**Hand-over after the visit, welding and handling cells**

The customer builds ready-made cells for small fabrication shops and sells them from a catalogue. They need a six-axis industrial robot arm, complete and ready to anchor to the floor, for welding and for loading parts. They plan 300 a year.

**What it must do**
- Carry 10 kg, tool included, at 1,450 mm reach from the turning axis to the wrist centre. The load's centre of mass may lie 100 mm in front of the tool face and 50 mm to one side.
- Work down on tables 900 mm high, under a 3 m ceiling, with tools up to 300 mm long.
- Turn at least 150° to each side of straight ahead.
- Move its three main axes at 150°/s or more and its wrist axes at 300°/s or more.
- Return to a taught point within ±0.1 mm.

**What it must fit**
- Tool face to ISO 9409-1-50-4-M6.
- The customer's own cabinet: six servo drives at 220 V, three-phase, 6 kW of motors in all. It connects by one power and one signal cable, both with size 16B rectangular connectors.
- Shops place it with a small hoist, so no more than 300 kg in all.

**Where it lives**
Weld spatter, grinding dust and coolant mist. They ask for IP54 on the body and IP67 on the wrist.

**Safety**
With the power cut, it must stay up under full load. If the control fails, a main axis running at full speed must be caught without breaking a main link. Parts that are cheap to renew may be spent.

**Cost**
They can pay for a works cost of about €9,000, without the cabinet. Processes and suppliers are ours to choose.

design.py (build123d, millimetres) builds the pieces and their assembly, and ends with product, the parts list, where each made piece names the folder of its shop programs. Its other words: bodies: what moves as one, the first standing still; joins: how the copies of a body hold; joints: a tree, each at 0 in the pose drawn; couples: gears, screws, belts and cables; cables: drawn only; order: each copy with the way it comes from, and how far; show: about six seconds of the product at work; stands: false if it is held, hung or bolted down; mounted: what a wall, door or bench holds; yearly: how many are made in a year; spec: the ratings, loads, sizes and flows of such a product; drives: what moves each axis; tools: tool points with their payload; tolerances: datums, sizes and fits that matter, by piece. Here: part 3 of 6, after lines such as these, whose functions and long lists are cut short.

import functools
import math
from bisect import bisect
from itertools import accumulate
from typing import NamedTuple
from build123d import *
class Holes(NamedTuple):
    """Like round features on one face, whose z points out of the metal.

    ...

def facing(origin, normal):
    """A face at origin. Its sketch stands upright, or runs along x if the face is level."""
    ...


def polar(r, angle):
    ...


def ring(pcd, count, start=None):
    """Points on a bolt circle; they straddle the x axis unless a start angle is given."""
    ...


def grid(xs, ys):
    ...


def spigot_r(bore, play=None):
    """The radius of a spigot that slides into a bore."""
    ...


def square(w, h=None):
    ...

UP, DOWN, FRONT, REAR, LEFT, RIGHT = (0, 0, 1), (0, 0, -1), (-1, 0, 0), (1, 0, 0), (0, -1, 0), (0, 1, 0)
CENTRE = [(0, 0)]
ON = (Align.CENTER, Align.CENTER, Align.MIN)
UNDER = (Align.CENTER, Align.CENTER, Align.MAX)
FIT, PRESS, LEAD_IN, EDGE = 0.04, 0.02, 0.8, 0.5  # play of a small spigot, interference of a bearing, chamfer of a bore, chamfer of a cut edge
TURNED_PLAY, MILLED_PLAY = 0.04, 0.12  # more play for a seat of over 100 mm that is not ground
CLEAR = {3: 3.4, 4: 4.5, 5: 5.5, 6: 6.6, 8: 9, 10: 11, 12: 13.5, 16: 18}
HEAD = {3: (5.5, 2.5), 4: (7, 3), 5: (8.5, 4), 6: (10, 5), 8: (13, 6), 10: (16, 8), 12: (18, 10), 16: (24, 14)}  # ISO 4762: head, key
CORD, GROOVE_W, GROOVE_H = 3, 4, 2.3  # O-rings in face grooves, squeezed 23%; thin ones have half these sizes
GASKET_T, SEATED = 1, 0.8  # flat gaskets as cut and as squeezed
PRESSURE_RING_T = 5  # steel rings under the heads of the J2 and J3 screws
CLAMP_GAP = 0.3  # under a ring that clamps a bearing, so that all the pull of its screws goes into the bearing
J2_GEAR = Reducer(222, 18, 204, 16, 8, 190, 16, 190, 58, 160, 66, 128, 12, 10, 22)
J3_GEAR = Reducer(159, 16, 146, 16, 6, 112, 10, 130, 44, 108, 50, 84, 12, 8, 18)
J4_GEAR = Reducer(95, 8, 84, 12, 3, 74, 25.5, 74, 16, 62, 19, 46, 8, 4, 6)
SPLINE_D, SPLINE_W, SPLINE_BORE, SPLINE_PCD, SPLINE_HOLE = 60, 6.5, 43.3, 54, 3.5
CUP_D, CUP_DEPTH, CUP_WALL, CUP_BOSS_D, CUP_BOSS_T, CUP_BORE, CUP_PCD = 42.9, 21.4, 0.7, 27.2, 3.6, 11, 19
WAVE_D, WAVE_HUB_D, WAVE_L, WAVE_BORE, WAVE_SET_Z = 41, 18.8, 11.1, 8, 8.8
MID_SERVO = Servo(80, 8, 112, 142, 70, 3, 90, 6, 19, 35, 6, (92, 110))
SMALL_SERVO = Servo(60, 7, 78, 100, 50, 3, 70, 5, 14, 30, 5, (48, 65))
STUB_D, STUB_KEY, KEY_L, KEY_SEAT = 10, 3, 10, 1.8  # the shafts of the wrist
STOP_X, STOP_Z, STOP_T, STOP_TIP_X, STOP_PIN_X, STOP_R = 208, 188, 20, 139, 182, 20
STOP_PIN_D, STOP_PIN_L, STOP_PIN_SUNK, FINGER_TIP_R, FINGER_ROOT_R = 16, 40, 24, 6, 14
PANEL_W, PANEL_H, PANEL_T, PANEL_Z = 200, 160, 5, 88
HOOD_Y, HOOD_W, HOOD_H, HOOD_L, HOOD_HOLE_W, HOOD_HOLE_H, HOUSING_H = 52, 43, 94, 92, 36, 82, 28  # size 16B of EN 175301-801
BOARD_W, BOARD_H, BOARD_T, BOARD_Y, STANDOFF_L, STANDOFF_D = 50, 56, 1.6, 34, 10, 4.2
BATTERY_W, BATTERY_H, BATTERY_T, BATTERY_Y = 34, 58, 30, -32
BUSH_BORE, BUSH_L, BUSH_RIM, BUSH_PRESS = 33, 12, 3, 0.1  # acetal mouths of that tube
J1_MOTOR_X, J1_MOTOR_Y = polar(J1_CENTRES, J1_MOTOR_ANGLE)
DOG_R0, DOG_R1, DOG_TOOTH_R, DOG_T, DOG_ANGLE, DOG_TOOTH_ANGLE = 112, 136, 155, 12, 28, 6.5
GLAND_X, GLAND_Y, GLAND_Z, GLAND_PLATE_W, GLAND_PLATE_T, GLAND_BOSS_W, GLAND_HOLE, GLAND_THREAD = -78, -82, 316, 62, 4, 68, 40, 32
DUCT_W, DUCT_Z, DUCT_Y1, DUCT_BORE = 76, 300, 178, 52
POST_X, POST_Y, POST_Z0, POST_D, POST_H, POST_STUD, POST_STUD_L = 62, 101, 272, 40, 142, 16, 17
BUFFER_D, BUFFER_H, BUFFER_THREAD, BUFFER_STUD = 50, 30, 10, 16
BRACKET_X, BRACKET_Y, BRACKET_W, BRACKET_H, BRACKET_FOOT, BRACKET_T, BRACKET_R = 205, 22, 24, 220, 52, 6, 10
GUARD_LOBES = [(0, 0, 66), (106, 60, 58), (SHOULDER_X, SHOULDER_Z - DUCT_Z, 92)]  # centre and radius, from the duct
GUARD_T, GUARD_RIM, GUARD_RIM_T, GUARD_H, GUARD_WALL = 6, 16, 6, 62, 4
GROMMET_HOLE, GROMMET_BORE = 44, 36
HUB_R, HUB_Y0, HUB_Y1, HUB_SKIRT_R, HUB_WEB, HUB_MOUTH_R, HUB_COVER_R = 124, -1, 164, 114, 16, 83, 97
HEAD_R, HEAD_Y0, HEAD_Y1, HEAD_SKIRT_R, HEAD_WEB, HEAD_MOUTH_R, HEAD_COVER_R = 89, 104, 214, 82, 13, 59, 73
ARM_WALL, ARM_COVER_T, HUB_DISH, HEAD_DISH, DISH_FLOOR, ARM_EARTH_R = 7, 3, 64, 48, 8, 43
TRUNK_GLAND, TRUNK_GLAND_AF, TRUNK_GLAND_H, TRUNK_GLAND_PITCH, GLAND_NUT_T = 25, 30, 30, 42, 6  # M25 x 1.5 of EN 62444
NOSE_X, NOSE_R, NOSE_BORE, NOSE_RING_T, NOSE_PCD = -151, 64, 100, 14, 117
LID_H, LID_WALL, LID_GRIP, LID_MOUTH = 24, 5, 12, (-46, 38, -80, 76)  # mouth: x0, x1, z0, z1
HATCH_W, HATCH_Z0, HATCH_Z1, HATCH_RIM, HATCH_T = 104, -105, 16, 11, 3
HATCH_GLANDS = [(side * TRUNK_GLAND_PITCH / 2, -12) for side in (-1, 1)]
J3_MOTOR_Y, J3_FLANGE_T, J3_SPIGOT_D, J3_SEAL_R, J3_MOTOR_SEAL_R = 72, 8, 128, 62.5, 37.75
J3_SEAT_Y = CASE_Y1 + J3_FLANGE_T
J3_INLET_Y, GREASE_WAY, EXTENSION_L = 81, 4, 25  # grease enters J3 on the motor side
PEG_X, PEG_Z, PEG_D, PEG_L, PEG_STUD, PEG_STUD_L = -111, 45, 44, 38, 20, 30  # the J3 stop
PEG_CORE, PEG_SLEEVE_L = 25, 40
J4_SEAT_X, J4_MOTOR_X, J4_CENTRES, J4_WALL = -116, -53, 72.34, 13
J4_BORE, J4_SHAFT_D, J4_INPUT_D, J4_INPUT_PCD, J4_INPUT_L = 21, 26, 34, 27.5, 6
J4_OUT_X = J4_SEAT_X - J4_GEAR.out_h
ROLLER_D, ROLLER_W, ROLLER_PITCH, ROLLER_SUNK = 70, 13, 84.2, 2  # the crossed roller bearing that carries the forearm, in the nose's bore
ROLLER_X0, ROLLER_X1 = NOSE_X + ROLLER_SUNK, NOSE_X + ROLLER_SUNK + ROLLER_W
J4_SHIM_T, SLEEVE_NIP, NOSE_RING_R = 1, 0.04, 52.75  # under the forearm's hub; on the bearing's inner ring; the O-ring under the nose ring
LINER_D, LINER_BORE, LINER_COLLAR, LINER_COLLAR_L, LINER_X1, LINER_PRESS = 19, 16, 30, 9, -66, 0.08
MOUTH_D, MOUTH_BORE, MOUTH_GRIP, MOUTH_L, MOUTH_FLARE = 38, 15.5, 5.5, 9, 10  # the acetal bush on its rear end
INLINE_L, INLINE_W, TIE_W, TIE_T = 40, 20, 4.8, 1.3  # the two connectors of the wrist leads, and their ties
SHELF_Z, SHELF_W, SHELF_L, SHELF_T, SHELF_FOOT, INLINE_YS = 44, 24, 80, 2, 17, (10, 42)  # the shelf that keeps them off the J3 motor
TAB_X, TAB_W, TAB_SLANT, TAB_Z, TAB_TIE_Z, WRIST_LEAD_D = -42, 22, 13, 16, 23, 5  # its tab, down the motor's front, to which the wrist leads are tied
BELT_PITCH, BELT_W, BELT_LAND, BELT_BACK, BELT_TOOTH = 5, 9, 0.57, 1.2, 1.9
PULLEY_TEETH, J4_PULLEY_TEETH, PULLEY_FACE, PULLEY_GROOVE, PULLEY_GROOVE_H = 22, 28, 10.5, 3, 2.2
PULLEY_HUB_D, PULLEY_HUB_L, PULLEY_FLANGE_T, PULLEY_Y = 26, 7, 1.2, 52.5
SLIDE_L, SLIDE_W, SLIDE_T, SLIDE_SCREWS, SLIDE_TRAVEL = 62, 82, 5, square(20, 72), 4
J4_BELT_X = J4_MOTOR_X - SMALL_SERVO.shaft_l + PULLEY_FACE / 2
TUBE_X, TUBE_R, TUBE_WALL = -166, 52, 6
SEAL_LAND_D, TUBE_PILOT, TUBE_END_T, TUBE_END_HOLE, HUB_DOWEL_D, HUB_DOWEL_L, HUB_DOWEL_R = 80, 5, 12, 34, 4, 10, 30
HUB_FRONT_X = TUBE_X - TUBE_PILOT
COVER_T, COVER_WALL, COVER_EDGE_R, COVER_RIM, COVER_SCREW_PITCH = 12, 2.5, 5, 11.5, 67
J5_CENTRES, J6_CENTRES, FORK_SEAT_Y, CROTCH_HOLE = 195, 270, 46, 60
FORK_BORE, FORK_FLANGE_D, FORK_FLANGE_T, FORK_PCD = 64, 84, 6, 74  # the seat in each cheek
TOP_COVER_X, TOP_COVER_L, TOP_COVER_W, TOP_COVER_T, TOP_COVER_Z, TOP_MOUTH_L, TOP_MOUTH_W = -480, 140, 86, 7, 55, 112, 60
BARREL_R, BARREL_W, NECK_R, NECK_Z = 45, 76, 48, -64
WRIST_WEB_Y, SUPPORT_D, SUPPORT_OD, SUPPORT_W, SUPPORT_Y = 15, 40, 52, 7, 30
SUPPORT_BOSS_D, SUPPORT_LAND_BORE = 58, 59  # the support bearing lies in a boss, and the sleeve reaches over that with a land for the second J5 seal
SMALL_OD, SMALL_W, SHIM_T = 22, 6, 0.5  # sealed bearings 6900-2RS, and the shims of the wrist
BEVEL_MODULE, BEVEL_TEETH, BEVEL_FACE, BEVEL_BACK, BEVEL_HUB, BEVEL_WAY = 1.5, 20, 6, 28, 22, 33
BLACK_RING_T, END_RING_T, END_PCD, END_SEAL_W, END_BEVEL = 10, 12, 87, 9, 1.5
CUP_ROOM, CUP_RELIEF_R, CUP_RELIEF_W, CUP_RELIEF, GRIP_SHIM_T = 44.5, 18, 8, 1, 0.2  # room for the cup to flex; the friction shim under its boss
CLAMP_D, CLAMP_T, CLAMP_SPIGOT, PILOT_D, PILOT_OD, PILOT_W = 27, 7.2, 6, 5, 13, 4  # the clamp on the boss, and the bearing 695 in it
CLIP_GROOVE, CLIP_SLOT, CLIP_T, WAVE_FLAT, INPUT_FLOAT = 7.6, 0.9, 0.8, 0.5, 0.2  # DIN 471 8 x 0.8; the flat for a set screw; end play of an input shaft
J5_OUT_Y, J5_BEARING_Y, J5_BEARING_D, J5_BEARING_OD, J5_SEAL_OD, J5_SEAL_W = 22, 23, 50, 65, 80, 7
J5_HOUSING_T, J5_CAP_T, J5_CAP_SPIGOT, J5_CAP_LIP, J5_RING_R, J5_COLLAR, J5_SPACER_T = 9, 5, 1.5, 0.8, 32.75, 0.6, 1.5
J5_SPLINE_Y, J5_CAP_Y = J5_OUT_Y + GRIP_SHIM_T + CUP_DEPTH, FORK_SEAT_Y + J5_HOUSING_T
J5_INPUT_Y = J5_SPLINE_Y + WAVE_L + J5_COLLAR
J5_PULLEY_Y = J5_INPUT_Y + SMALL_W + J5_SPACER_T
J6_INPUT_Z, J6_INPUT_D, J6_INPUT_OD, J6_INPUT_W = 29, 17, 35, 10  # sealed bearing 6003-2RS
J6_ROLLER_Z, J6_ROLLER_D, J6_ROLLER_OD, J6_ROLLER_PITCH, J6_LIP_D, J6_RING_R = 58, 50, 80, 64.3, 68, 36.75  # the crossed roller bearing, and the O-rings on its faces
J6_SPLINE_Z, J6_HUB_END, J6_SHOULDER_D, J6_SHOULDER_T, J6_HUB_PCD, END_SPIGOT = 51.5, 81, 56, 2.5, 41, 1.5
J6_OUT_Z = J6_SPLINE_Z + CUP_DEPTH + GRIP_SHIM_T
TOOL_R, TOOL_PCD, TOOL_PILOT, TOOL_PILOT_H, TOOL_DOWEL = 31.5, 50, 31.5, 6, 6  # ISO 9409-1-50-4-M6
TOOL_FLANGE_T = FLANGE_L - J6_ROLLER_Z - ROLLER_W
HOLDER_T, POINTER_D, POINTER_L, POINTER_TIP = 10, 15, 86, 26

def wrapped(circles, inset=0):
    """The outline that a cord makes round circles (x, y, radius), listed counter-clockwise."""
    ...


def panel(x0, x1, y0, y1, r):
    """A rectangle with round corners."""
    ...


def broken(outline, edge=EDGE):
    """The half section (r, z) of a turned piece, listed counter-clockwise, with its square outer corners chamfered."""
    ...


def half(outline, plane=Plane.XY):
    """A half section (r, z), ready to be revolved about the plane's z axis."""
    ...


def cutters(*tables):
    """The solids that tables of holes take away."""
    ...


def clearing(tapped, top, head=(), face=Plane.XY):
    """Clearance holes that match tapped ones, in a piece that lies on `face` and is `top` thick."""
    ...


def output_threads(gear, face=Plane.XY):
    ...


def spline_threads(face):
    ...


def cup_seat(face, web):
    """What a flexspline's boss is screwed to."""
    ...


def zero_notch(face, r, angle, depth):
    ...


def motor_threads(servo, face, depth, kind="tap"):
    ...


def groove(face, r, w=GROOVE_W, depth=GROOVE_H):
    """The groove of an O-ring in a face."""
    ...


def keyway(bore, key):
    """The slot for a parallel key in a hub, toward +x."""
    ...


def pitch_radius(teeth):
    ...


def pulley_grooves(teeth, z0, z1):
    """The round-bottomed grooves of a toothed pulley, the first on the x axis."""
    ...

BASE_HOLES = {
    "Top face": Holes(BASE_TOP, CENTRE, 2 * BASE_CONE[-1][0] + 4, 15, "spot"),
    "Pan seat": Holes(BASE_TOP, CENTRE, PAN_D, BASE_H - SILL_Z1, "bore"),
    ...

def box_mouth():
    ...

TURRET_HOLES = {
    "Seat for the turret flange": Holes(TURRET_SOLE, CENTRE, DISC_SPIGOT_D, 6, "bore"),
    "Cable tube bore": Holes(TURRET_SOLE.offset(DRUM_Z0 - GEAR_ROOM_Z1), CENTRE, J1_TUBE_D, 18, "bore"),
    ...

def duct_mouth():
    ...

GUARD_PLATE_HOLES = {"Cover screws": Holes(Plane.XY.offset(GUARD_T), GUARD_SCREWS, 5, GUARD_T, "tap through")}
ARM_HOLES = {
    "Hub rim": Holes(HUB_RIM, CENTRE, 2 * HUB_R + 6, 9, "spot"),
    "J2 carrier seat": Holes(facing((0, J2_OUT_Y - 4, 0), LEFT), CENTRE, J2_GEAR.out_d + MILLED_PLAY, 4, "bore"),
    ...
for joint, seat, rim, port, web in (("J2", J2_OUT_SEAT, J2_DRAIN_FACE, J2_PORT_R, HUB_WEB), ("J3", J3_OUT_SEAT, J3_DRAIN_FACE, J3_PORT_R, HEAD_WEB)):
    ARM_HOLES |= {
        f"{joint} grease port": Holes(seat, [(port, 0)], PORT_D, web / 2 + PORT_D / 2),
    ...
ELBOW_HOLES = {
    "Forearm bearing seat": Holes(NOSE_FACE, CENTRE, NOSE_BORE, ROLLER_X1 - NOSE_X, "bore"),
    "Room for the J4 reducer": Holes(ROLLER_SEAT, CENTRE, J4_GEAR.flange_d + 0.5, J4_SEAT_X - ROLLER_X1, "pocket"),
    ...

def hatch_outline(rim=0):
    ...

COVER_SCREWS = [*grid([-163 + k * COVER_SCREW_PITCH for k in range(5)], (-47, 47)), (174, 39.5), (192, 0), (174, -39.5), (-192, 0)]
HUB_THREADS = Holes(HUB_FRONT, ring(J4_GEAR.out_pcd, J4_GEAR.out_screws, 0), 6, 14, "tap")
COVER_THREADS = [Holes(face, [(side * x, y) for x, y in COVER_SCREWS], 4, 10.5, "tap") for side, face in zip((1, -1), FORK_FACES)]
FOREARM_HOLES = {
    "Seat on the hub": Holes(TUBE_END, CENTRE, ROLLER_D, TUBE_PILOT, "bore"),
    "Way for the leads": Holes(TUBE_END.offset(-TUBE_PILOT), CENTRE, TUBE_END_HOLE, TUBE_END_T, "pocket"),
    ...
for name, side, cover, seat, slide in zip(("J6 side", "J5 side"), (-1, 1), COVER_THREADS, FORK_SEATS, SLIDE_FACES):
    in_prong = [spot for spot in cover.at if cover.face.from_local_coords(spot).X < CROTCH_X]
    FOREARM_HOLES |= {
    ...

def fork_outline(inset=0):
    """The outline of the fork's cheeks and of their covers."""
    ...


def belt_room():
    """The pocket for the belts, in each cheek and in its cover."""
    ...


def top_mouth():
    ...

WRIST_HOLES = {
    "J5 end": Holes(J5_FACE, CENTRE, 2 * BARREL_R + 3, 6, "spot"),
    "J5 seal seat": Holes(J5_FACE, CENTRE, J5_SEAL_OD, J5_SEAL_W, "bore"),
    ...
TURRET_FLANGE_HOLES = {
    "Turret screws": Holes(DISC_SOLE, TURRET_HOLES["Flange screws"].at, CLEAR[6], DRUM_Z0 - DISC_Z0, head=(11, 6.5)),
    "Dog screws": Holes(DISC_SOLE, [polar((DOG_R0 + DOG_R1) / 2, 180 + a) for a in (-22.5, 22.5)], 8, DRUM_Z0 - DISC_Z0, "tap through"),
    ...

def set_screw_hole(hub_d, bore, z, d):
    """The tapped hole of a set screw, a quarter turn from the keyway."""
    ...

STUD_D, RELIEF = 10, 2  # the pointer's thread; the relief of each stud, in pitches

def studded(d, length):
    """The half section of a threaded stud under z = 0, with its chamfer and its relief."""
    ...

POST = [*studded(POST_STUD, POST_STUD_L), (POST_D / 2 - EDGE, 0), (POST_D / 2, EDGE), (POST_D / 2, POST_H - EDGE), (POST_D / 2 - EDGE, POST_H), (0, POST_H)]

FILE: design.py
POST_THREAD, POST_TOMMY = Holes(Plane.XY.offset(POST_H), CENTRE, BUFFER_THREAD, BUFFER_STUD + 3, "tap"), Holes(facing((0, POST_D / 2, POST_H - 40), RIGHT), CENTRE, 10, POST_D)
PEG_TOP = PEG_L + PEG_SLEEVE_L
PEG = [*studded(PEG_STUD, PEG_STUD_L), (PEG_D / 2 - EDGE, 0), (PEG_D / 2, EDGE), (PEG_D / 2, PEG_L / 2), (PEG_CORE / 2 + 4, PEG_L), (PEG_CORE / 2, PEG_L), (PEG_CORE / 2, PEG_TOP - 2), (PEG_CORE / 2 - 1, PEG_TOP), (0, PEG_TOP)]
PEG_TOMMY = Holes(facing((0, PEG_D / 2, PEG_L / 4), RIGHT), CENTRE, 10, PEG_D)


def make_stop_post():
    with BuildPart() as post:
        revolve(half(POST), Axis.Z)
        add(cutters(POST_THREAD, POST_TOMMY), mode=Mode.SUBTRACT)
    return post.part


def make_stop_peg():  # its sleeve meets the front of the lower arm at one end of J3's range, and the back at the other
    with BuildPart() as peg:
        revolve(half(PEG), Axis.Z)
        add(cutters(PEG_TOMMY), mode=Mode.SUBTRACT)
    return peg.part


J3_WEB, J3_FLANGE_H = J3_SEAT_Y - J3_GEAR.spigot_h - 0.5 - J3_MOTOR_Y, J3_SEAT_Y - J3_MOTOR_Y
J3_SPIGOT_R, J3_SEAT_R = spigot_r(J3_SPIGOT_D, FIT + MILLED_PLAY), (J3_GEAR.spigot_d + TURNED_PLAY) / 2
J3_MOTOR_FACE, J3_CASE_FACE, J3_INLET_FACE = facing((0, 0, 0), DOWN), Plane.XY.offset(J3_FLANGE_H), facing((0, J3_SPIGOT_D / 2 - 1, J3_INLET_Y - J3_MOTOR_Y), RIGHT)
J3_FLANGE = broken([(20, 4), (MID_SERVO.spigot_d / 2, 4), (MID_SERVO.spigot_d / 2, 0), (J3_SPIGOT_R, 0), (J3_SPIGOT_R, J3_FLANGE_H - J3_FLANGE_T), (J3_GEAR.flange_d / 2, J3_FLANGE_H - J3_FLANGE_T),
                    (J3_GEAR.flange_d / 2, J3_FLANGE_H), (J3_SEAT_R, J3_FLANGE_H), (J3_SEAT_R, J3_WEB), (20, J3_WEB)], LEAD_IN)
J3_FLANGE_HOLES = {
    "Motor screws": motor_threads(MID_SERVO, J3_MOTOR_FACE, 10),
    "Shelf screws": Holes(J3_MOTOR_FACE, grid((-6, 6), [5.5 - SHELF_Z - SHELF_FOOT]), 4, 8, "tap"),
    "Inlet seat": Holes(J3_INLET_FACE, CENTRE, 11, 2, "spot"),
    "Inlet thread": Holes(J3_INLET_FACE, CENTRE, 6, 8, "tap"),
    "Grease way": Holes(J3_INLET_FACE, CENTRE, GREASE_WAY, J3_SPIGOT_D / 2 - 20),
    "Reducer screws": Holes(facing((0, 0, J3_FLANGE_H - J3_FLANGE_T), DOWN), ring(J3_GEAR.pcd, J3_GEAR.screws), CLEAR[J3_GEAR.thread], J3_FLANGE_T),
}


def make_j3_motor_flange():
    with BuildPart() as flange:
        revolve(half(J3_FLANGE), Axis.Z)
        add([groove(J3_CASE_FACE, J3_SEAL_R), groove(J3_MOTOR_FACE, J3_MOTOR_SEAL_R, GROOVE_W / 2, GROOVE_H / 2)], mode=Mode.SUBTRACT)
        add(cutters(*J3_FLANGE_HOLES.values()), mode=Mode.SUBTRACT)
    return flange.part


NOSE_SEAL_OD, NOSE_SEAL_W = 100, 10
NOSE_SEAL_Z, NOSE_SPIGOT_R, NOSE_FRONT = NOSE_RING_T - NOSE_SEAL_W - 0.3, spigot_r(NOSE_BORE), Plane.XY.offset(NOSE_RING_T)
NOSE_UNDERSIDE, NOSE_GROOVE_H = facing((0, 0, CLAMP_GAP), DOWN), GROOVE_H / 2 - CLAMP_GAP
# The ring stands on its spigot, clear of the housing, so that its screws pinch the bearing's split ring shut whatever that ring's width.
NOSE_RING = broken([(NOSE_BORE / 2 - 4, -ROLLER_SUNK), (NOSE_SPIGOT_R, -ROLLER_SUNK), (NOSE_SPIGOT_R, CLAMP_GAP), (NOSE_R + 1.5, CLAMP_GAP), (NOSE_R, NOSE_RING_T),
                    (NOSE_SEAL_OD / 2, NOSE_RING_T), (NOSE_SEAL_OD / 2, NOSE_SEAL_Z), (NOSE_BORE / 2 - 4, NOSE_SEAL_Z)])
NOSE_RING_HOLES = {
    "Screws": clearing(ELBOW_HOLES["Nose ring screws"], NOSE_RING_T, (7.5, 4)),
    "Jacking threads": Holes(NOSE_FRONT, [polar(NOSE_PCD / 2, a) for a in (-37.5, -52.5)], 3, NOSE_RING_T - CLAMP_GAP, "tap through"),
    "J4 zero notch": zero_notch(NOSE_FRONT, TUBE_R + 3, 180, 2),
}


def make_nose_ring():
    with BuildPart() as nose:
        revolve(half(NOSE_RING), Axis.Z)
        add([groove(NOSE_UNDERSIDE, NOSE_RING_R, GROOVE_W / 2, NOSE_GROOVE_H), *cutters(*NOSE_RING_HOLES.values())], mode=Mode.SUBTRACT)
    return nose.part


# The forearm's hub is measured from the J4 output. Only the forearm's bearing centres it: its recess clears the output, and a fitted shim fills the gap between them.
HUB_L, HUB_SHOULDER_Z, HUB_SEAT_R, HUB_BORE = J4_OUT_X - HUB_FRONT_X, J4_OUT_X - ROLLER_X1, spigot_r(ROLLER_D, PRESS / 2), J4_SHAFT_D + 1
HUB_TOP, HUB_RECESS_R, SEAL_SLEEVE_L = Plane.XY.offset(HUB_L), J4_GEAR.out_d / 2 + 0.5, ROLLER_X0 - TUBE_X + SLEEVE_NIP
FOREARM_HUB = broken([(HUB_BORE / 2, J4_SHIM_T), (HUB_RECESS_R, J4_SHIM_T), (HUB_RECESS_R, -2), (ROLLER_D / 2 + 3, -2), (ROLLER_D / 2 + 3, HUB_SHOULDER_Z), (HUB_SEAT_R, HUB_SHOULDER_Z), (HUB_SEAT_R, HUB_L),
                      (LINER_COLLAR / 2, HUB_L), (LINER_COLLAR / 2, HUB_L - LINER_COLLAR_L), (HUB_BORE / 2, HUB_L - LINER_COLLAR_L)], 0.3)
FOREARM_HUB_HOLES = {
    "J4 screws": clearing(output_threads(J4_GEAR), HUB_L - J4_SHIM_T, (7.5, 6), Plane.XY.offset(J4_SHIM_T)),
    "Forearm screws": HUB_THREADS._replace(face=HUB_TOP),
    "Dowel": FOREARM_HOLES["Hub dowel"]._replace(face=HUB_TOP, depth=HUB_DOWEL_L / 2 + 2),
}
SLEEVE_SEAT_R = HUB_SEAT_R - PRESS * 0.75
SEAL_SLEEVE = broken([(SLEEVE_SEAT_R, 0), (SEAL_LAND_D / 2, 0), (SEAL_LAND_D / 2, SEAL_SLEEVE_L - 3), (SEAL_LAND_D / 2 - 1.2, SEAL_SLEEVE_L), (SLEEVE_SEAT_R, SEAL_SLEEVE_L)])


def make_forearm_hub():
    with BuildPart() as hub:
        revolve(half(FOREARM_HUB), Axis.Z)
        add(cutters(*FOREARM_HUB_HOLES.values()), mode=Mode.SUBTRACT)
    return hub.part


def make_j4_shim():
    """It is ground to the gap that is measured on each robot with the forearm's bearing clamped, within 0.005, so that neither bearing strains the other."""
    with BuildPart() as shim:
        with BuildSketch():
            Circle(J4_GEAR.out_d / 2)
            Circle(HUB_BORE / 2 + 0.5, mode=Mode.SUBTRACT)
            add(clearance(output_threads(J4_GEAR)), mode=Mode.SUBTRACT)
        extrude(amount=J4_SHIM_T)
    return shim.part

def make_seal_sleeve():
    """The hard land of the J4 seal. It is ground to suit its bearing, hub and forearm, longer than its room by the nip, so that the forearm's screws clamp the inner ring."""
    with BuildPart() as sleeve:
        revolve(half(SEAL_SLEEVE), Axis.Z)
    return sleeve.part


LINER_L, LINER_COLLAR_R = LINER_X1 - HUB_FRONT_X, (LINER_COLLAR + LINER_PRESS) / 2
LINER = broken([(LINER_BORE / 2 + 3, 0), (LINER_COLLAR_R, 0), (LINER_COLLAR_R, LINER_COLLAR_L), (LINER_D / 2, LINER_COLLAR_L), (LINER_D / 2, LINER_L), (LINER_BORE / 2, LINER_L), (LINER_BORE / 2, 6)])


def make_liner():  # keeps the wrist's leads off the fast hollow shaft of J4
    with BuildPart() as liner:
        revolve(half(LINER), Axis.Z)
    return liner.part


MOUTH_SEAT_R, MOUTH_RIM_R = (LINER_D - BUSH_PRESS) / 2, MOUTH_BORE / 2 + MOUTH_FLARE - math.sqrt(MOUTH_FLARE**2 - MOUTH_L**2)
LINER_BUSH = broken([(MOUTH_SEAT_R, -MOUTH_GRIP), (MOUTH_D / 2, -MOUTH_GRIP), (MOUTH_D / 2, MOUTH_L), (MOUTH_BORE / 2, MOUTH_L), (MOUTH_BORE / 2, 0), (MOUTH_SEAT_R, 0)])


def make_liner_bush():  # a bell mouth for the leads, which also covers the J4 pulley's screws
    with BuildPart() as bush:
        revolve(half(LINER_BUSH), Axis.Z)
        with Locations((0, 0, MOUTH_L)):
            Cylinder(MOUTH_RIM_R, MOUTH_L, align=UNDER, mode=Mode.SUBTRACT)
        with BuildSketch(Plane.XZ):
            with BuildLine():
                RadiusArc((MOUTH_BORE / 2, 0), (MOUTH_RIM_R, MOUTH_L), MOUTH_FLARE)
                Polyline((MOUTH_RIM_R, MOUTH_L), (MOUTH_RIM_R, 0), (MOUTH_BORE / 2, 0))
            make_face()
        revolve(axis=Axis.Z)
    return bush.part


def pulley_rim(teeth):
    """Radius over the teeth, and over the flange."""
    return pitch_radius(teeth) - BELT_LAND, round(pitch_radius(teeth)) + 3


J4_INPUT_X = J4_SEAT_X + J4_GEAR.spigot_h + J4_INPUT_L
J4_TEETH_Z = J4_BELT_X - PULLEY_FACE / 2 - J4_INPUT_X
J4_PULLEY_L, (J4_TIP_R, J4_FLANGE_R) = J4_TEETH_Z + PULLEY_FACE, pulley_rim(J4_PULLEY_TEETH)
J4_RECESS_R, J4_RECESS_Z = 17.5, J4_PULLEY_L - 4  # the screws' heads lie sunk in it
J4_PULLEY = broken([(J4_BORE / 2, 0), (J4_INPUT_D / 2, 0), (J4_INPUT_D / 2, -2), (J4_FLANGE_R, -2), (J4_FLANGE_R, J4_TEETH_Z), (J4_TIP_R, J4_TEETH_Z), (J4_TIP_R, J4_PULLEY_L),
                    (J4_RECESS_R, J4_PULLEY_L), (J4_RECESS_R, J4_RECESS_Z), (J4_BORE / 2, J4_RECESS_Z)], 0.3)
J4_PULLEY_HOLES = {"Screws": Holes(Plane.XY.offset(J4_RECESS_Z), ring(J4_INPUT_PCD, 6), CLEAR[3], J4_RECESS_Z)}
LONG_HUB_X = J4_MOTOR_X - SLIDE_T - 2
LONG_TEETH_Z, (TIP_R, PULLEY_FLANGE_R) = LONG_HUB_X - J4_BELT_X - PULLEY_FACE / 2, pulley_rim(PULLEY_TEETH)
LONG_PULLEY_L = LONG_TEETH_Z + PULLEY_FACE
LONG_PULLEY = broken([(SMALL_SERVO.shaft_d / 2, 0), (PULLEY_HUB_D / 2, 0), (PULLEY_HUB_D / 2, LONG_TEETH_Z - 3), (PULLEY_FLANGE_R, LONG_TEETH_Z - 3), (PULLEY_FLANGE_R, LONG_TEETH_Z),
                      (TIP_R, LONG_TEETH_Z), (TIP_R, LONG_PULLEY_L), (SMALL_SERVO.shaft_d / 2, LONG_PULLEY_L)], 0.3)
LONG_PULLEY_SET = set_screw_hole(PULLEY_HUB_D, SMALL_SERVO.shaft_d, 5, 4)


def make_j4_pulley():
    with BuildPart() as pulley:
        revolve(half(J4_PULLEY), Axis.Z)
        add(pulley_grooves(J4_PULLEY_TEETH, J4_TEETH_Z, J4_PULLEY_L), mode=Mode.SUBTRACT)
        add(cutters(*J4_PULLEY_HOLES.values()), mode=Mode.SUBTRACT)
    return pulley.part


def make_j4_motor_pulley():
    with BuildPart() as pulley:
        revolve(half(LONG_PULLEY), Axis.Z)
        add(pulley_grooves(PULLEY_TEETH, LONG_TEETH_Z, LONG_PULLEY_L), mode=Mode.SUBTRACT)
        add([keyway(SMALL_SERVO.shaft_d, SMALL_SERVO.key), *cutters(LONG_PULLEY_SET)], mode=Mode.SUBTRACT)
    return pulley.part


# The bearing sleeve and the cross shaft are measured from the wrist centre.
SLEEVE_Y0, SLEEVE_Y1 = BEVEL_BACK + SHIM_T, FORK_SEAT_Y + FORK_FLANGE_T
SHOULDER_Y0, SHOULDER_Y1, CROSS_Y0, CROSS_Y1 = SLEEVE_Y0 + SMALL_W, SLEEVE_Y1 - SMALL_W, 13, 72
JOURNAL_Y1, JOURNAL_R, SMALL_SEAT_R, STUB_R = SUPPORT_Y + SUPPORT_W + SHIM_T, spigot_r(SUPPORT_D), (SMALL_OD - PRESS / 2) / 2, (STUB_D + PRESS / 4) / 2
SUPPORT_LAND_R, SUPPORT_LAND_Y, SLEEVE_FLOOR_Y, JOURNAL_SHOULDER_R = spigot_r(FORK_BORE), SUPPORT_Y + 0.7, FORK_SEAT_Y - 6, SUPPORT_D / 2 + 1.5
BEARING_SLEEVE = broken([(SMALL_SEAT_R, SLEEVE_Y0), (JOURNAL_R, SLEEVE_Y0), (JOURNAL_R, JOURNAL_Y1), (JOURNAL_SHOULDER_R, JOURNAL_Y1), (JOURNAL_SHOULDER_R, SLEEVE_FLOOR_Y),
                         (SUPPORT_LAND_BORE / 2, SLEEVE_FLOOR_Y), (SUPPORT_LAND_BORE / 2, SUPPORT_LAND_Y), (SUPPORT_LAND_R - LEAD_IN, SUPPORT_LAND_Y), (SUPPORT_LAND_R, SUPPORT_Y + 2),
                         (SUPPORT_LAND_R, FORK_SEAT_Y), (FORK_FLANGE_D / 2, FORK_SEAT_Y), (FORK_FLANGE_D / 2, SLEEVE_Y1), (SMALL_SEAT_R, SLEEVE_Y1),
                         (SMALL_SEAT_R, SHOULDER_Y1), (SMALL_OD / 2 - 1.5, SHOULDER_Y1), (SMALL_OD / 2 - 1.5, SHOULDER_Y0), (SMALL_SEAT_R, SHOULDER_Y0)], 0.3)
FORK_THREADS = FOREARM_HOLES["J5 side: flange screws"]
BEARING_SLEEVE_HOLES = {"Screws": clearing(FORK_THREADS, FORK_FLANGE_T, face=Plane.XY.offset(FORK_SEAT_Y))}
CROSS_SHAFT = broken([(0, CROSS_Y0), (STUB_D / 2 - 0.01, CROSS_Y0), (STUB_D / 2 - 0.01, SLEEVE_Y0 - 0.5), (STUB_R, SLEEVE_Y0), (STUB_R, SHOULDER_Y0), (STUB_D / 2 + 1.5, SHOULDER_Y0),
                      (STUB_D / 2 + 1.5, SHOULDER_Y1), (STUB_R, SHOULDER_Y1), (STUB_R, SLEEVE_Y1), (STUB_D / 2 - 0.01, SLEEVE_Y1 + 0.5), (STUB_D / 2 - 0.01, CROSS_Y1), (0, CROSS_Y1)])
KEY_FACES = [Plane((STUB_D / 2 - KEY_SEAT, 0, y), UP, REAR) for y in (CROSS_Y0 + 8, CROSS_Y1 - 10)]


def make_bearing_sleeve():
    with BuildPart() as sleeve:
        revolve(half(BEARING_SLEEVE), Axis.Z)
        add(cutters(*BEARING_SLEEVE_HOLES.values()), mode=Mode.SUBTRACT)
    return sleeve.part


def make_cross_shaft():
    with BuildPart() as shaft:
        revolve(half(CROSS_SHAFT), Axis.Z)
        with BuildSketch(*KEY_FACES):
            SlotOverall(KEY_L, STUB_KEY)
        extrude(amount=STUB_KEY, mode=Mode.SUBTRACT)
    return shaft.part


# The J5 housing and its cap are measured from the wrist centre too.
J5_JOURNAL_R, J5_LAND_R, J5_SHOULDER_Y, J5_LIP_Y = spigot_r(J5_BEARING_D, PRESS), spigot_r(FORK_BORE), J5_BEARING_Y + SUPPORT_W, J5_INPUT_Y + SMALL_W + INPUT_FLOAT
J5_SPLINE_SEAT, J5_CAP_SEAT = Plane.XY.offset(J5_SPLINE_Y), Plane.XY.offset(J5_CAP_Y)
J5_HOUSING = broken([(CUP_ROOM / 2, J5_BEARING_Y), (J5_JOURNAL_R, J5_BEARING_Y), (J5_JOURNAL_R, J5_SHOULDER_Y), (J5_BEARING_D / 2 + 2, J5_SHOULDER_Y), (J5_BEARING_D / 2 + 2, J5_SHOULDER_Y + 0.7),
                     (J5_LAND_R - 0.8, J5_SHOULDER_Y + 0.7), (J5_LAND_R, J5_SHOULDER_Y + 2), (J5_LAND_R, FORK_SEAT_Y), (FORK_FLANGE_D / 2, FORK_SEAT_Y), (FORK_FLANGE_D / 2, J5_CAP_Y),
                     (SPLINE_D / 2, J5_CAP_Y), (SPLINE_D / 2, J5_SPLINE_Y), (CUP_ROOM / 2, J5_SPLINE_Y)], 0.4)
J5_HOUSING_HOLES = {
    "Circular spline screws": spline_threads(J5_SPLINE_SEAT),
    "Fork screws": clearing(FORK_THREADS, J5_HOUSING_T, face=Plane.XY.offset(FORK_SEAT_Y)),
}
J5_CAP = broken([(SMALL_OD / 2, J5_CAP_Y - J5_CAP_SPIGOT), (spigot_r(SPLINE_D, PRESS), J5_CAP_Y - J5_CAP_SPIGOT), (spigot_r(SPLINE_D, PRESS), J5_CAP_Y), (FORK_FLANGE_D / 2, J5_CAP_Y), (FORK_FLANGE_D / 2, J5_CAP_Y + J5_CAP_T),
                 (SMALL_OD / 2 + 3, J5_CAP_Y + J5_CAP_T), (SMALL_OD / 2 + 3, J5_LIP_Y + J5_CAP_LIP), (SMALL_OD / 2 - 1.5, J5_LIP_Y + J5_CAP_LIP), (SMALL_OD / 2 - 1.5, J5_LIP_Y), (SMALL_OD / 2, J5_LIP_Y)], 0.3)
J5_CAP_HOLES = {"Screws": clearing(FORK_THREADS, J5_CAP_T, face=J5_CAP_SEAT)}


def make_j5_housing():  # it carries the circular spline, and the wrist on its journal
    with BuildPart() as housing:
        revolve(half(J5_HOUSING), Axis.Z)
        add([groove(J5_CAP_SEAT, J5_RING_R, GROOVE_W / 2, GROOVE_H / 2), *cutters(*J5_HOUSING_HOLES.values())], mode=Mode.SUBTRACT)
    return housing.part


def make_j5_cap():
    with BuildPart() as cap:
        revolve(half(J5_CAP), Axis.Z)
        add(cutters(*J5_CAP_HOLES.values()), mode=Mode.SUBTRACT)
    return cap.part


# With 2.5 kN in each of its six screws and a friction of 0.5 at the shim, a clamp holds 71 N m. At J5 two dowels add 36, against a peak of 70.
CLAMP_PILOT_R, PILOT_SEAT_R, PILOT_SEAT_Z = spigot_r(CUP_BORE, PRESS), (PILOT_OD - PRESS / 2) / 2, CLAMP_T - PILOT_W
CUP_CLAMP = broken([(0, -CLAMP_SPIGOT), (CLAMP_PILOT_R, -CLAMP_SPIGOT), (CLAMP_PILOT_R, 0), (CLAMP_D / 2, 0), (CLAMP_D / 2, CLAMP_T), (PILOT_SEAT_R, CLAMP_T), (PILOT_SEAT_R, PILOT_SEAT_Z),
                    (PILOT_OD / 2 - 1, PILOT_SEAT_Z), (PILOT_OD / 2 - 1, PILOT_SEAT_Z - 1), (0, PILOT_SEAT_Z - 1)], 0.3)
CUP_CLAMP_HOLES = {"Screws": clearing(WRIST_HOLES["Cup screws"], CLAMP_T)}


def make_cup_clamp():  # it centres a flexspline on its seat, and carries the inner end of the input shaft
    with BuildPart() as clamp:
        revolve(half(CUP_CLAMP), Axis.Z)
        add(cutters(*CUP_CLAMP_HOLES.values()), mode=Mode.SUBTRACT)
    return clamp.part


# The input shafts are measured from the inner face of their wave generator, which lies between a circlip and a collar.
# Thrust toward the cup goes into the pilot bearing, and thrust away from it into the larger one.
CLAMP_Z, PILOT_R, WAVE_SEAT_R, KEY_STUB_R = CUP_BOSS_T - CUP_DEPTH, spigot_r(PILOT_D, PRESS / 2), spigot_r(WAVE_BORE, PRESS / 2), spigot_r(STUB_D, PRESS)
PILOT_Z, FLAT_W = CLAMP_Z + PILOT_SEAT_Z, 4
WAVE_END = [(0, PILOT_Z), (PILOT_R, PILOT_Z), (PILOT_R, PILOT_Z + PILOT_W), (PILOT_D / 2 + 1, PILOT_Z + PILOT_W), (PILOT_D / 2 + 1, -3), (WAVE_SEAT_R, -3), (WAVE_SEAT_R, WAVE_L)]
J5_COLLAR_Z, J5_TEETH_Z = J5_INPUT_Y - J5_SPLINE_Y, J5_PULLEY_Y - J5_SPLINE_Y
J5_SHAFT = broken([*WAVE_END, (STUB_D / 2 + 1.5, WAVE_L), (STUB_D / 2 + 1.5, J5_COLLAR_Z), (STUB_R, J5_COLLAR_Z), (STUB_R, J5_COLLAR_Z + SMALL_W), (KEY_STUB_R, J5_COLLAR_Z + SMALL_W + 0.5),
                   (KEY_STUB_R, J5_TEETH_Z + KEY_L + 1), (0, J5_TEETH_Z + KEY_L + 1)], 0.3)
J6_JOURNAL_R, J6_COLLAR_Z, J6_GEAR_Z, J6_TIP_Z = (J6_INPUT_D + PRESS / 4) / 2, J6_SPLINE_Z - J6_INPUT_Z - J6_INPUT_W, J6_SPLINE_Z - BEVEL_BACK - SHIM_T, J6_SPLINE_Z - CROSS_Y0
J6_SHAFT = broken([*WAVE_END, (J6_INPUT_D / 2 + 1.5, WAVE_L), (J6_INPUT_D / 2 + 1.5, J6_COLLAR_Z), (J6_JOURNAL_R, J6_COLLAR_Z), (J6_JOURNAL_R, J6_GEAR_Z), (KEY_STUB_R, J6_GEAR_Z), (KEY_STUB_R, J6_TIP_Z), (0, J6_TIP_Z)], 0.3)
J5_KEY_FACE, J6_KEY_FACE = (Plane((STUB_D / 2 - KEY_SEAT, 0, z), UP, REAR) for z in (J5_TEETH_Z + KEY_L / 2 + 0.1, J6_SPLINE_Z - KEY_FACES[0].origin.Z))
WAVE_FLAT_FACE = Plane((WAVE_BORE / 2 - WAVE_FLAT, 0, WAVE_SET_Z), UP, REAR)


def input_shaft(outline, key_face):
    with BuildPart() as shaft:
        revolve(half(outline), Axis.Z)
        revolve(half([(CLIP_GROOVE / 2, -CLIP_SLOT), (WAVE_BORE, -CLIP_SLOT), (WAVE_BORE, 0), (CLIP_GROOVE / 2, 0)]), Axis.Z, mode=Mode.SUBTRACT)
        with BuildSketch(key_face):
            SlotOverall(KEY_L, STUB_KEY)
        with BuildSketch(WAVE_FLAT_FACE):
            Rectangle(FLAT_W, WAVE_BORE)
        extrude(amount=STUB_KEY, mode=Mode.SUBTRACT)
    return shaft.part


def make_j5_input_shaft():
    return input_shaft(J5_SHAFT, J5_KEY_FACE)


def make_j6_input_shaft():
    return input_shaft(J6_SHAFT, J6_KEY_FACE)


J6_HUB_R, J6_HUB_TOP, J6_OUT_SEAT = spigot_r(J6_ROLLER_D, PRESS / 2), J6_ROLLER_Z - J6_SHOULDER_T, facing((0, 0, J6_OUT_Z), DOWN)
J6_HUB = broken([(CUP_ROOM / 2, J6_HUB_TOP), (J6_SHOULDER_D / 2, J6_HUB_TOP), (J6_SHOULDER_D / 2, J6_ROLLER_Z), (J6_HUB_R, J6_ROLLER_Z), (J6_HUB_R, J6_HUB_END), (0, J6_HUB_END), (0, J6_OUT_Z), (CUP_ROOM / 2, J6_OUT_Z)], 0.3)
J6_HUB_HOLES = {
    **cup_seat(J6_OUT_SEAT, J6_HUB_END - J6_OUT_Z),
    "Flange screws": Holes(Plane.XY.offset(J6_HUB_END), ring(J6_HUB_PCD, 8), 3, J6_HUB_END - J6_OUT_Z - CUP_RELIEF, "tap through"),
}


def make_j6_hub():  # the flexspline lies inside it and the bearing round it; measured from the wrist centre
    with BuildPart() as hub:
        revolve(half(J6_HUB), Axis.Z)
        add([groove(J6_OUT_SEAT, CUP_RELIEF_R, CUP_RELIEF_W, CUP_RELIEF), *cutters(*J6_HUB_HOLES.values())], mode=Mode.SUBTRACT)
    return hub.part


BLACK_LIP_Z = J6_ROLLER_Z + ROLLER_W + NECK_Z
BLACK_LIP = facing((0, 0, BLACK_LIP_Z), DOWN)
BLACK_RING = broken([(J6_ROLLER_OD / 2, CLAMP_GAP), (NECK_R, CLAMP_GAP), (NECK_R, BLACK_RING_T), (spigot_r(J6_ROLLER_OD), BLACK_RING_T), (spigot_r(J6_ROLLER_OD), BLACK_RING_T + END_SPIGOT),
                     (J6_LIP_D / 2, BLACK_RING_T + END_SPIGOT), (J6_LIP_D / 2, BLACK_LIP_Z), (J6_ROLLER_OD / 2, BLACK_LIP_Z)])
BLACK_RING_HOLES = {"Screws": clearing(WRIST_HOLES["End ring screws"], BLACK_RING_T)}


def make_j6_clamp_ring():  # it clamps the outer ring of the J6 bearing; the end ring is bedded on it with flange sealant
    with BuildPart() as clamp:
        revolve(half(BLACK_RING), Axis.Z)
        add([groove(BLACK_LIP, J6_RING_R, GROOVE_W / 2, GROOVE_H / 2), *cutters(*BLACK_RING_HOLES.values())], mode=Mode.SUBTRACT)
    return clamp.part


END_SEAL_Z = END_SPIGOT + END_SEAL_W + 0.3
END_RING = broken([(J6_ROLLER_OD / 2, 0), (NECK_R, 0), (NECK_R, END_RING_T - END_BEVEL), (NECK_R - END_BEVEL, END_RING_T), (TOOL_R + 1, END_RING_T), (TOOL_R + 1, END_SEAL_Z), (J6_ROLLER_OD / 2, END_SEAL_Z)])
END_RING_HOLES = {
    "Screws": clearing(WRIST_HOLES["End ring screws"], END_RING_T),
    "J6 zero notch": zero_notch(Plane.XY.offset(END_RING_T), END_PCD / 2, -90, 2),
}


def make_end_ring():
    with BuildPart() as end:
        revolve(half(END_RING), Axis.Z)
        add(cutters(*END_RING_HOLES.values()), mode=Mode.SUBTRACT)
    return end.part


# The tool flange stands on its skirt, clear of the hub's end, so that its screws pinch the bearing's split ring shut. The J6 seal runs on that skirt.
TOOL_FACE, SKIRT_L = Plane.XY.offset(TOOL_FLANGE_T), J6_HUB_END - J6_ROLLER_Z - ROLLER_W + CLAMP_GAP
TOOL_FLANGE = broken([(J6_ROLLER_D / 2, 0), (TOOL_R, 0), (TOOL_R, TOOL_FLANGE_T), (TOOL_PILOT / 2, TOOL_FLANGE_T), (TOOL_PILOT / 2, TOOL_FLANGE_T - TOOL_PILOT_H), (0, TOOL_FLANGE_T - TOOL_PILOT_H),
                      (0, SKIRT_L), (J6_ROLLER_D / 2, SKIRT_L)])
TOOL_FLANGE_HOLES = {
    "J6 screws": clearing(J6_HUB_HOLES["Flange screws"], TOOL_FLANGE_T - SKIRT_L, (6, 3.5), Plane.XY.offset(SKIRT_L)),
    "Tool screws": Holes(TOOL_FACE, ring(TOOL_PCD, 4), 6, 9.5, "tap"),
    "Tool dowel": Holes(TOOL_FACE, [(TOOL_PCD / 2, 0)], TOOL_DOWEL, 6, "ream"),
    "J6 zero notch": zero_notch(TOOL_FACE, TOOL_R, -90, 6),
}
HOLDER = broken([(0, -4), (spigot_r(TOOL_PILOT), -4), (spigot_r(TOOL_PILOT), 0), (TOOL_R, 0), (TOOL_R, HOLDER_T), (0, HOLDER_T)])
HOLDER_HOLES = {
    "Screws": clearing(TOOL_FLANGE_HOLES["Tool screws"], HOLDER_T),
    "Dowel": Holes(facing((0, 0, 0), DOWN), TOOL_FLANGE_HOLES["Tool dowel"].at, TOOL_DOWEL + 0.1, 7),  # blind, so that the dowel cannot drop out
    "Pointer thread": Holes(Plane.XY.offset(HOLDER_T), CENTRE, STUD_D, HOLDER_T + 4, "tap through"),
}
POINTER_STUD_L = HOLDER_T + 3
POINTER = [*studded(STUD_D, POINTER_STUD_L), (POINTER_D / 2, 0), (POINTER_D / 2, POINTER_L - POINTER_TIP), (0.4, POINTER_L), (0, POINTER_L)]


def make_tool_flange():
    with BuildPart() as flange:
        revolve(half(TOOL_FLANGE), Axis.Z)
        add(cutters(*TOOL_FLANGE_HOLES.values()), mode=Mode.SUBTRACT)
    return flange.part


def make_pointer_holder():
    with BuildPart() as holder:
        revolve(half(HOLDER), Axis.Z)
        add(cutters(*HOLDER_HOLES.values()), mode=Mode.SUBTRACT)
    return holder.part


def make_pointer():
    with BuildPart() as pointer:
        revolve(half(POINTER), Axis.Z)
    return pointer.part


# ==== Pieces cut from sheet and plate. An outline is what the laser cuts; tables hold what is drilled after.


def plate_of(outline, thickness, holes):
    with BuildPart() as plate:
        extrude(outline, thickness)
        add(cutters(*holes.values()), mode=Mode.SUBTRACT)
    return plate.part


def clearance(tapped):
    """The circles of clearance holes that match tapped ones, to be taken out of a sketch."""
    return [Pos(x, y) * Face(Wire.make_circle(CLEAR[tapped.d] / 2)) for x, y in tapped.at]


PANEL_TOP, HOOD_SCREWS, BOARD_SCREWS, BATTERY_EARS = Plane.XY.offset(PANEL_T), square(32, 103), square(BOARD_W - 8, BOARD_H - 8), [(side * (BATTERY_W / 2 + 4), 0) for side in (-1, 1)]
PANEL_HOLES = {
    "Connector screws": Holes(PANEL_TOP, [(middle + x, y) for middle in (-HOOD_Y, HOOD_Y) for x, y in HOOD_SCREWS], 4, PANEL_T, "tap through"),
    "Battery screws": Holes(PANEL_TOP, [(x, BATTERY_Y) for x, _ in BATTERY_EARS], 3, PANEL_T, "tap through"),
    "Standoffs": Holes(PANEL_TOP, [(x, BOARD_Y + y) for x, y in BOARD_SCREWS], STANDOFF_D, PANEL_T),
}


def connector_plate_outline():
    with BuildSketch() as outline:
        RectangleRounded(PANEL_W, PANEL_H, 6)
        with GridLocations(2 * HOOD_Y, 0, 2, 1):
            RectangleRounded(HOOD_HOLE_W, HOOD_HOLE_H, 2, mode=Mode.SUBTRACT)
        add(clearance(BASE_HOLES["Connector plate screws"]), mode=Mode.SUBTRACT)
    return outline.sketch


def make_connector_plate():
    return plate_of(connector_plate_outline(), PANEL_T, PANEL_HOLES)


GLAND_PITCH = 1.5


def gland_plate_outline(hole=GLAND_THREAD):
    with BuildSketch() as outline:
        RectangleRounded(GLAND_PLATE_W, GLAND_PLATE_W, 6)
        Circle(hole / 2, mode=Mode.SUBTRACT)
        add(clearance(TURRET_HOLES["Gland plate screws"]), mode=Mode.SUBTRACT)
    return outline.sketch


def make_gland_plate():
    with BuildPart() as plate:
        extrude(gland_plate_outline(), GLAND_PLATE_T)
    return plate.part


def make_hub_cover():
    with BuildPart() as cover:
        with BuildSketch():
            Circle(HUB_COVER_R)
            Circle(GROMMET_HOLE / 2, mode=Mode.SUBTRACT)
            add(clearance(ARM_HOLES["Hub cover screws"]), mode=Mode.SUBTRACT)
        extrude(amount=ARM_COVER_T)
    return cover.part


def make_head_cover():
    with BuildPart() as cover:
        with BuildSketch():
            Circle(HEAD_COVER_R)
            add(clearance(ARM_HOLES["Head cover screws"]), mode=Mode.SUBTRACT)
        extrude(amount=ARM_COVER_T)
    return cover.part


def make_hatch_plate():
    with BuildPart() as plate:
        with BuildSketch():
            add(hatch_outline(HATCH_RIM))
            with Locations(*HATCH_GLANDS):
                Circle(TRUNK_GLAND / 2 + 0.15, mode=Mode.SUBTRACT)
            add(clearance(ELBOW_HOLES["Hatch screws"]), mode=Mode.SUBTRACT)
        extrude(amount=HATCH_T)
    return plate.part


SLIDE_HOLES = {"Motor screws": motor_threads(SMALL_SERVO, Plane.XY.offset(SLIDE_T), SLIDE_T, "tap through")}


def motor_plate_outline():
    with BuildSketch() as outline:
        corners = [*square(SLIDE_L - 12), *square(24, SLIDE_W - 12)]
        add(wrapped([(x, y, 6) for x, y in sorted(corners, key=lambda spot: math.atan2(*spot[::-1]))]))
        Circle(SMALL_SERVO.spigot_d / 2 + 0.15, mode=Mode.SUBTRACT)
        with Locations(*SLIDE_SCREWS):
            SlotCenterToCenter(SLIDE_TRAVEL, CLEAR[4], mode=Mode.SUBTRACT)
        with GridLocations(0, SLIDE_W - 10, 1, 2):  # for the hook of the spring balance that tensions the belt
            Circle(CLEAR[4] / 2, mode=Mode.SUBTRACT)
    return outline.sketch


def make_motor_plate():
    return plate_of(motor_plate_outline(), SLIDE_T, SLIDE_HOLES)


DOG_HOLES = {
    "Screws": clearing(TURRET_FLANGE_HOLES["Dog screws"], DOG_T),
    "Way to two turret screws": Holes(Plane.XY.offset(DOG_T), TURRET_HOLES["Flange screws"].at[5:7], 11, DOG_T),
    "Dowels": TURRET_FLANGE_HOLES["Dog dowels"]._replace(face=Plane.XY.offset(DOG_T), depth=DOG_T),
}


def stop_dog_outline():
    with BuildSketch() as outline:
        with BuildLine():
            CenterArc((0, 0), DOG_R0, 180 - DOG_ANGLE, 2 * DOG_ANGLE)
            for side in (-1, 1):
                end, root, tip = 180 + side * DOG_ANGLE, 180 + side * (DOG_TOOTH_ANGLE + 3), 180 + side * (DOG_TOOTH_ANGLE - 2)
                Line(polar(DOG_R0, end), polar(DOG_R1, end))
                CenterArc((0, 0), DOG_R1, end, root - end)
                Polyline(polar(DOG_R1, root), polar(DOG_TOOTH_R, tip), (polar(DOG_TOOTH_R, tip)[0], 0))
        make_face()
    return outline.sketch


def make_stop_dog():
    with BuildPart() as dog:
        extrude(stop_dog_outline(), DOG_T, dir=UP)
        add(cutters(*DOG_HOLES.values()), mode=Mode.SUBTRACT)
    return dog.part


BRACKET_EYE, BRACKET_EYE_Z = 12, BRACKET_H - 16
BRACKET_SCREWS = [J1_MOTOR_X + x - BRACKET_X for x, _ in TURRET_HOLES["Bracket screws"].at]


def make_cable_bracket():
    with BuildPart() as bracket:
        with BuildSketch(Plane.XZ) as side:
            Polygon((-BRACKET_FOOT, 0), (0, 0), (0, BRACKET_H), (-BRACKET_T, BRACKET_H), (-BRACKET_T, BRACKET_T), (-BRACKET_FOOT, BRACKET_T), align=None)
            fillet(side.vertices().sort_by_distance((0, 0))[0], BRACKET_R + BRACKET_T)
            fillet(side.vertices().sort_by_distance((-BRACKET_T, BRACKET_T))[0], BRACKET_R)
        extrude(amount=BRACKET_W / 2, both=True)
        with Locations(*[(x, 0) for x in BRACKET_SCREWS]):
            Hole(CLEAR[5] / 2, 2 * BRACKET_T)
        with Locations(facing((0, 0, BRACKET_EYE_Z), REAR)):
            Hole(BRACKET_EYE / 2, 2 * BRACKET_T)
    return bracket.part


def pressure_ring(gear):
    """It spreads the preload of a reducer's output screws over the cast web under it."""
    land = HEAD[gear.out_thread][0] + 5
    with BuildPart() as washer:
        with BuildSketch():
            Circle((gear.out_pcd + land) / 2)
            Circle((gear.out_pcd - land) / 2, mode=Mode.SUBTRACT)
            add(clearance(output_threads(gear)), mode=Mode.SUBTRACT)
        extrude(amount=PRESSURE_RING_T)
    return washer.part


def make_j2_pressure_ring():
    return pressure_ring(J2_GEAR)


def make_j3_pressure_ring():
    return pressure_ring(J3_GEAR)


TIE_SLOT = 2.5, TIE_W + 1.2
TIE_SLOTS = [y - J3_MOTOR_Y + side * (INLINE_W + TIE_SLOT[0] - 0.6) / 2 for y in INLINE_YS for side in (-1, 1)]
SHELF_SCREWS = [(x, -y - SHELF_Z) for x, y in J3_FLANGE_HOLES["Shelf screws"].at]

TAB_MIDDLE, TAB_SLOTS = TAB_W / 2 - SHELF_L, [side * (WRIST_LEAD_D + TIE_SLOT[0] / 2 - 0.2) for side in (-1, 1)]


def tab_path(out=0):
    """The tab's side toward the motor, or the side `out` from it; its two bends are of 45 degrees."""
    shift, reach = out * math.tan(math.pi / 8), -TAB_X
    return [(0, out), (reach - TAB_SLANT + shift, out), (reach + out, shift - TAB_SLANT), (reach + out, TAB_Z - SHELF_Z)]


def make_connector_shelf():
    with BuildPart() as shelf:
        with BuildSketch(Plane.XZ) as side:
            Polygon((-SHELF_L, 0), (0, 0), (0, SHELF_FOOT), (-SHELF_T, SHELF_FOOT), (-SHELF_T, SHELF_T), (-SHELF_L, SHELF_T), align=None)
            fillet(side.vertices().sort_by_distance((0, 0))[0], 2 * SHELF_T)
            fillet(side.vertices().sort_by_distance((-SHELF_T, SHELF_T))[0], SHELF_T)
        extrude(amount=SHELF_W / 2, both=True)
        with BuildSketch(Plane.YZ.offset(TAB_MIDDLE)) as tab:
            Polygon(*tab_path(), *tab_path(SHELF_T)[::-1], align=None)
            for out in (0, SHELF_T):
                fillet([tab.vertices().sort_by_distance(corner)[0] for corner in tab_path(out)[1:3]], SHELF_T + out)
        extrude(amount=TAB_W / 2, both=True)
        with Locations(*[facing((TAB_MIDDLE + x, -TAB_X, TAB_TIE_Z - SHELF_Z), RIGHT) for x in TAB_SLOTS]):
            Box(*TIE_SLOT, SHELF_T, align=ON, mode=Mode.SUBTRACT)
        with Locations(*[(x, 0) for x in TIE_SLOTS]):
            Box(*TIE_SLOT, SHELF_T, align=ON, mode=Mode.SUBTRACT)
        add(cutters(Holes(facing((0, 0, 0), REAR), SHELF_SCREWS, CLEAR[4], SHELF_T)), mode=Mode.SUBTRACT)
    return shelf.part


def make_battery_board():
    with BuildPart() as board:
        with BuildSketch():
            RectangleRounded(BOARD_W, BOARD_H, 2)
            with Locations(*BOARD_SCREWS):
                Circle(1.6, mode=Mode.SUBTRACT)
        extrude(amount=BOARD_T)
    return board.part


# ==== Milled pieces

STOP_BLOCK_HOLES = {
    "Bolt": Holes(Plane.XY.offset(STOP_T), CENTRE, CLEAR[12], STOP_T),
    "Dowel": Holes(facing((0, 0, 0), DOWN), BASE_HOLES["Stop dowel"].at, BASE_HOLES["Stop dowel"].d + 0.1, STOP_T - 3),  # blind, so that it shuts the dowel in
}
SIDE_COVER_HOLES = {"Screws": Holes(Plane.XY.offset(COVER_T), COVER_SCREWS, CLEAR[4], COVER_T, head=(8, 5))}
TOP_COVER_HOLES = {"Screws": clearing(FOREARM_HOLES["Top cover screws"], TOP_COVER_T, (8, 4))}


def stop_block_outline():
    """In a crash the mild steel finger bends at about 30 kN, and so takes the loaded arm's 280 J in 9 mm. The block is then renewed."""
    pin = STOP_PIN_X - STOP_X
    with BuildSketch() as outline:
        add(wrapped([(pin, 0, STOP_R), (0, 0, STOP_R)]))
        add(wrapped([(STOP_TIP_X - STOP_X + FINGER_TIP_R, 0, FINGER_TIP_R), (pin, 0, FINGER_ROOT_R)]))
        fillet(outline.vertices().filter_by_position(Axis.X, pin - STOP_R, pin - 1), 7)
    return outline.sketch.face()


def make_stop_block():
    return plate_of(stop_block_outline(), STOP_T, STOP_BLOCK_HOLES)


def make_side_cover():
    with BuildPart() as cover:
        extrude(fork_outline(), COVER_T)
        fillet(cover.edges().group_by(Axis.Z)[-1], COVER_EDGE_R)
        extrude(belt_room(), COVER_T - COVER_WALL, mode=Mode.SUBTRACT)
        chamfer(cover.edges().group_by(Axis.Z)[0], EDGE)
        screws = SIDE_COVER_HOLES["Screws"]
        add(cutters(screws), mode=Mode.SUBTRACT)
        with Locations(screws.face), Locations(*screws.at):
            CounterSinkHole(screws.d / 2, screws.head[0] / 2 + EDGE, COVER_T, counter_sink_angle=90)
    return cover.part


def top_cover_outline():
    return panel(-TOP_COVER_L / 2, TOP_COVER_L / 2, -TOP_COVER_W / 2, TOP_COVER_W / 2, 12)


def make_top_cover():
    with BuildPart() as cover:
        extrude(top_cover_outline(), TOP_COVER_T)
        fillet(cover.edges().group_by(Axis.Z)[-1], COVER_EDGE_R)
        add(cutters(*TOP_COVER_HOLES.values()), mode=Mode.SUBTRACT)
    return cover.part


# ==== Gaskets, cut from sheet


def gasket(outline, opening, screws):
    with BuildPart() as flat:
        with BuildSketch():
            add(outline)
            add([opening, *clearance(screws)], mode=Mode.SUBTRACT)
        extrude(amount=GASKET_T)
    return flat.part


def make_connector_plate_gasket():
    return gasket(panel(-PANEL_W / 2, PANEL_W / 2, -PANEL_H / 2, PANEL_H / 2, 6), box_mouth(), BASE_HOLES["Connector plate screws"])


def make_gland_plate_gasket():
    edge = GLAND_PLATE_W / 2
    return gasket(panel(-edge, edge, -edge, edge, 6), Face(Wire.make_circle(GLAND_HOLE / 2)), TURRET_HOLES["Gland plate screws"])


def make_duct_gasket():
    edge = DUCT_W / 2 - 2
    return gasket(panel(-edge, edge, -edge, edge, 10), duct_mouth(), TURRET_HOLES["Guard screws"])


def make_guard_gasket():
    return gasket(wrapped(GUARD_LOBES, 1), wrapped(GUARD_LOBES, GUARD_RIM - 1 + GUARD_WALL), GUARD_PLATE_HOLES["Cover screws"])


def make_lid_gasket():
    x0, x1, z0, z1 = LID_MOUTH
    return gasket(panel(x0 - 13, x1 + 13, z0 - 9, z1 + 9, 34), panel(*LID_MOUTH, 24), ELBOW_HOLES["Lid screws"])


def make_hatch_gasket():
    return gasket(hatch_outline(HATCH_RIM), hatch_outline(), ELBOW_HOLES["Hatch screws"])


def make_side_cover_gasket():
    return gasket(fork_outline(1), belt_room(), COVER_THREADS[0])


def make_top_cover_gasket():
    return gasket(top_cover_outline(), top_mouth(), FOREARM_HOLES["Top cover screws"])
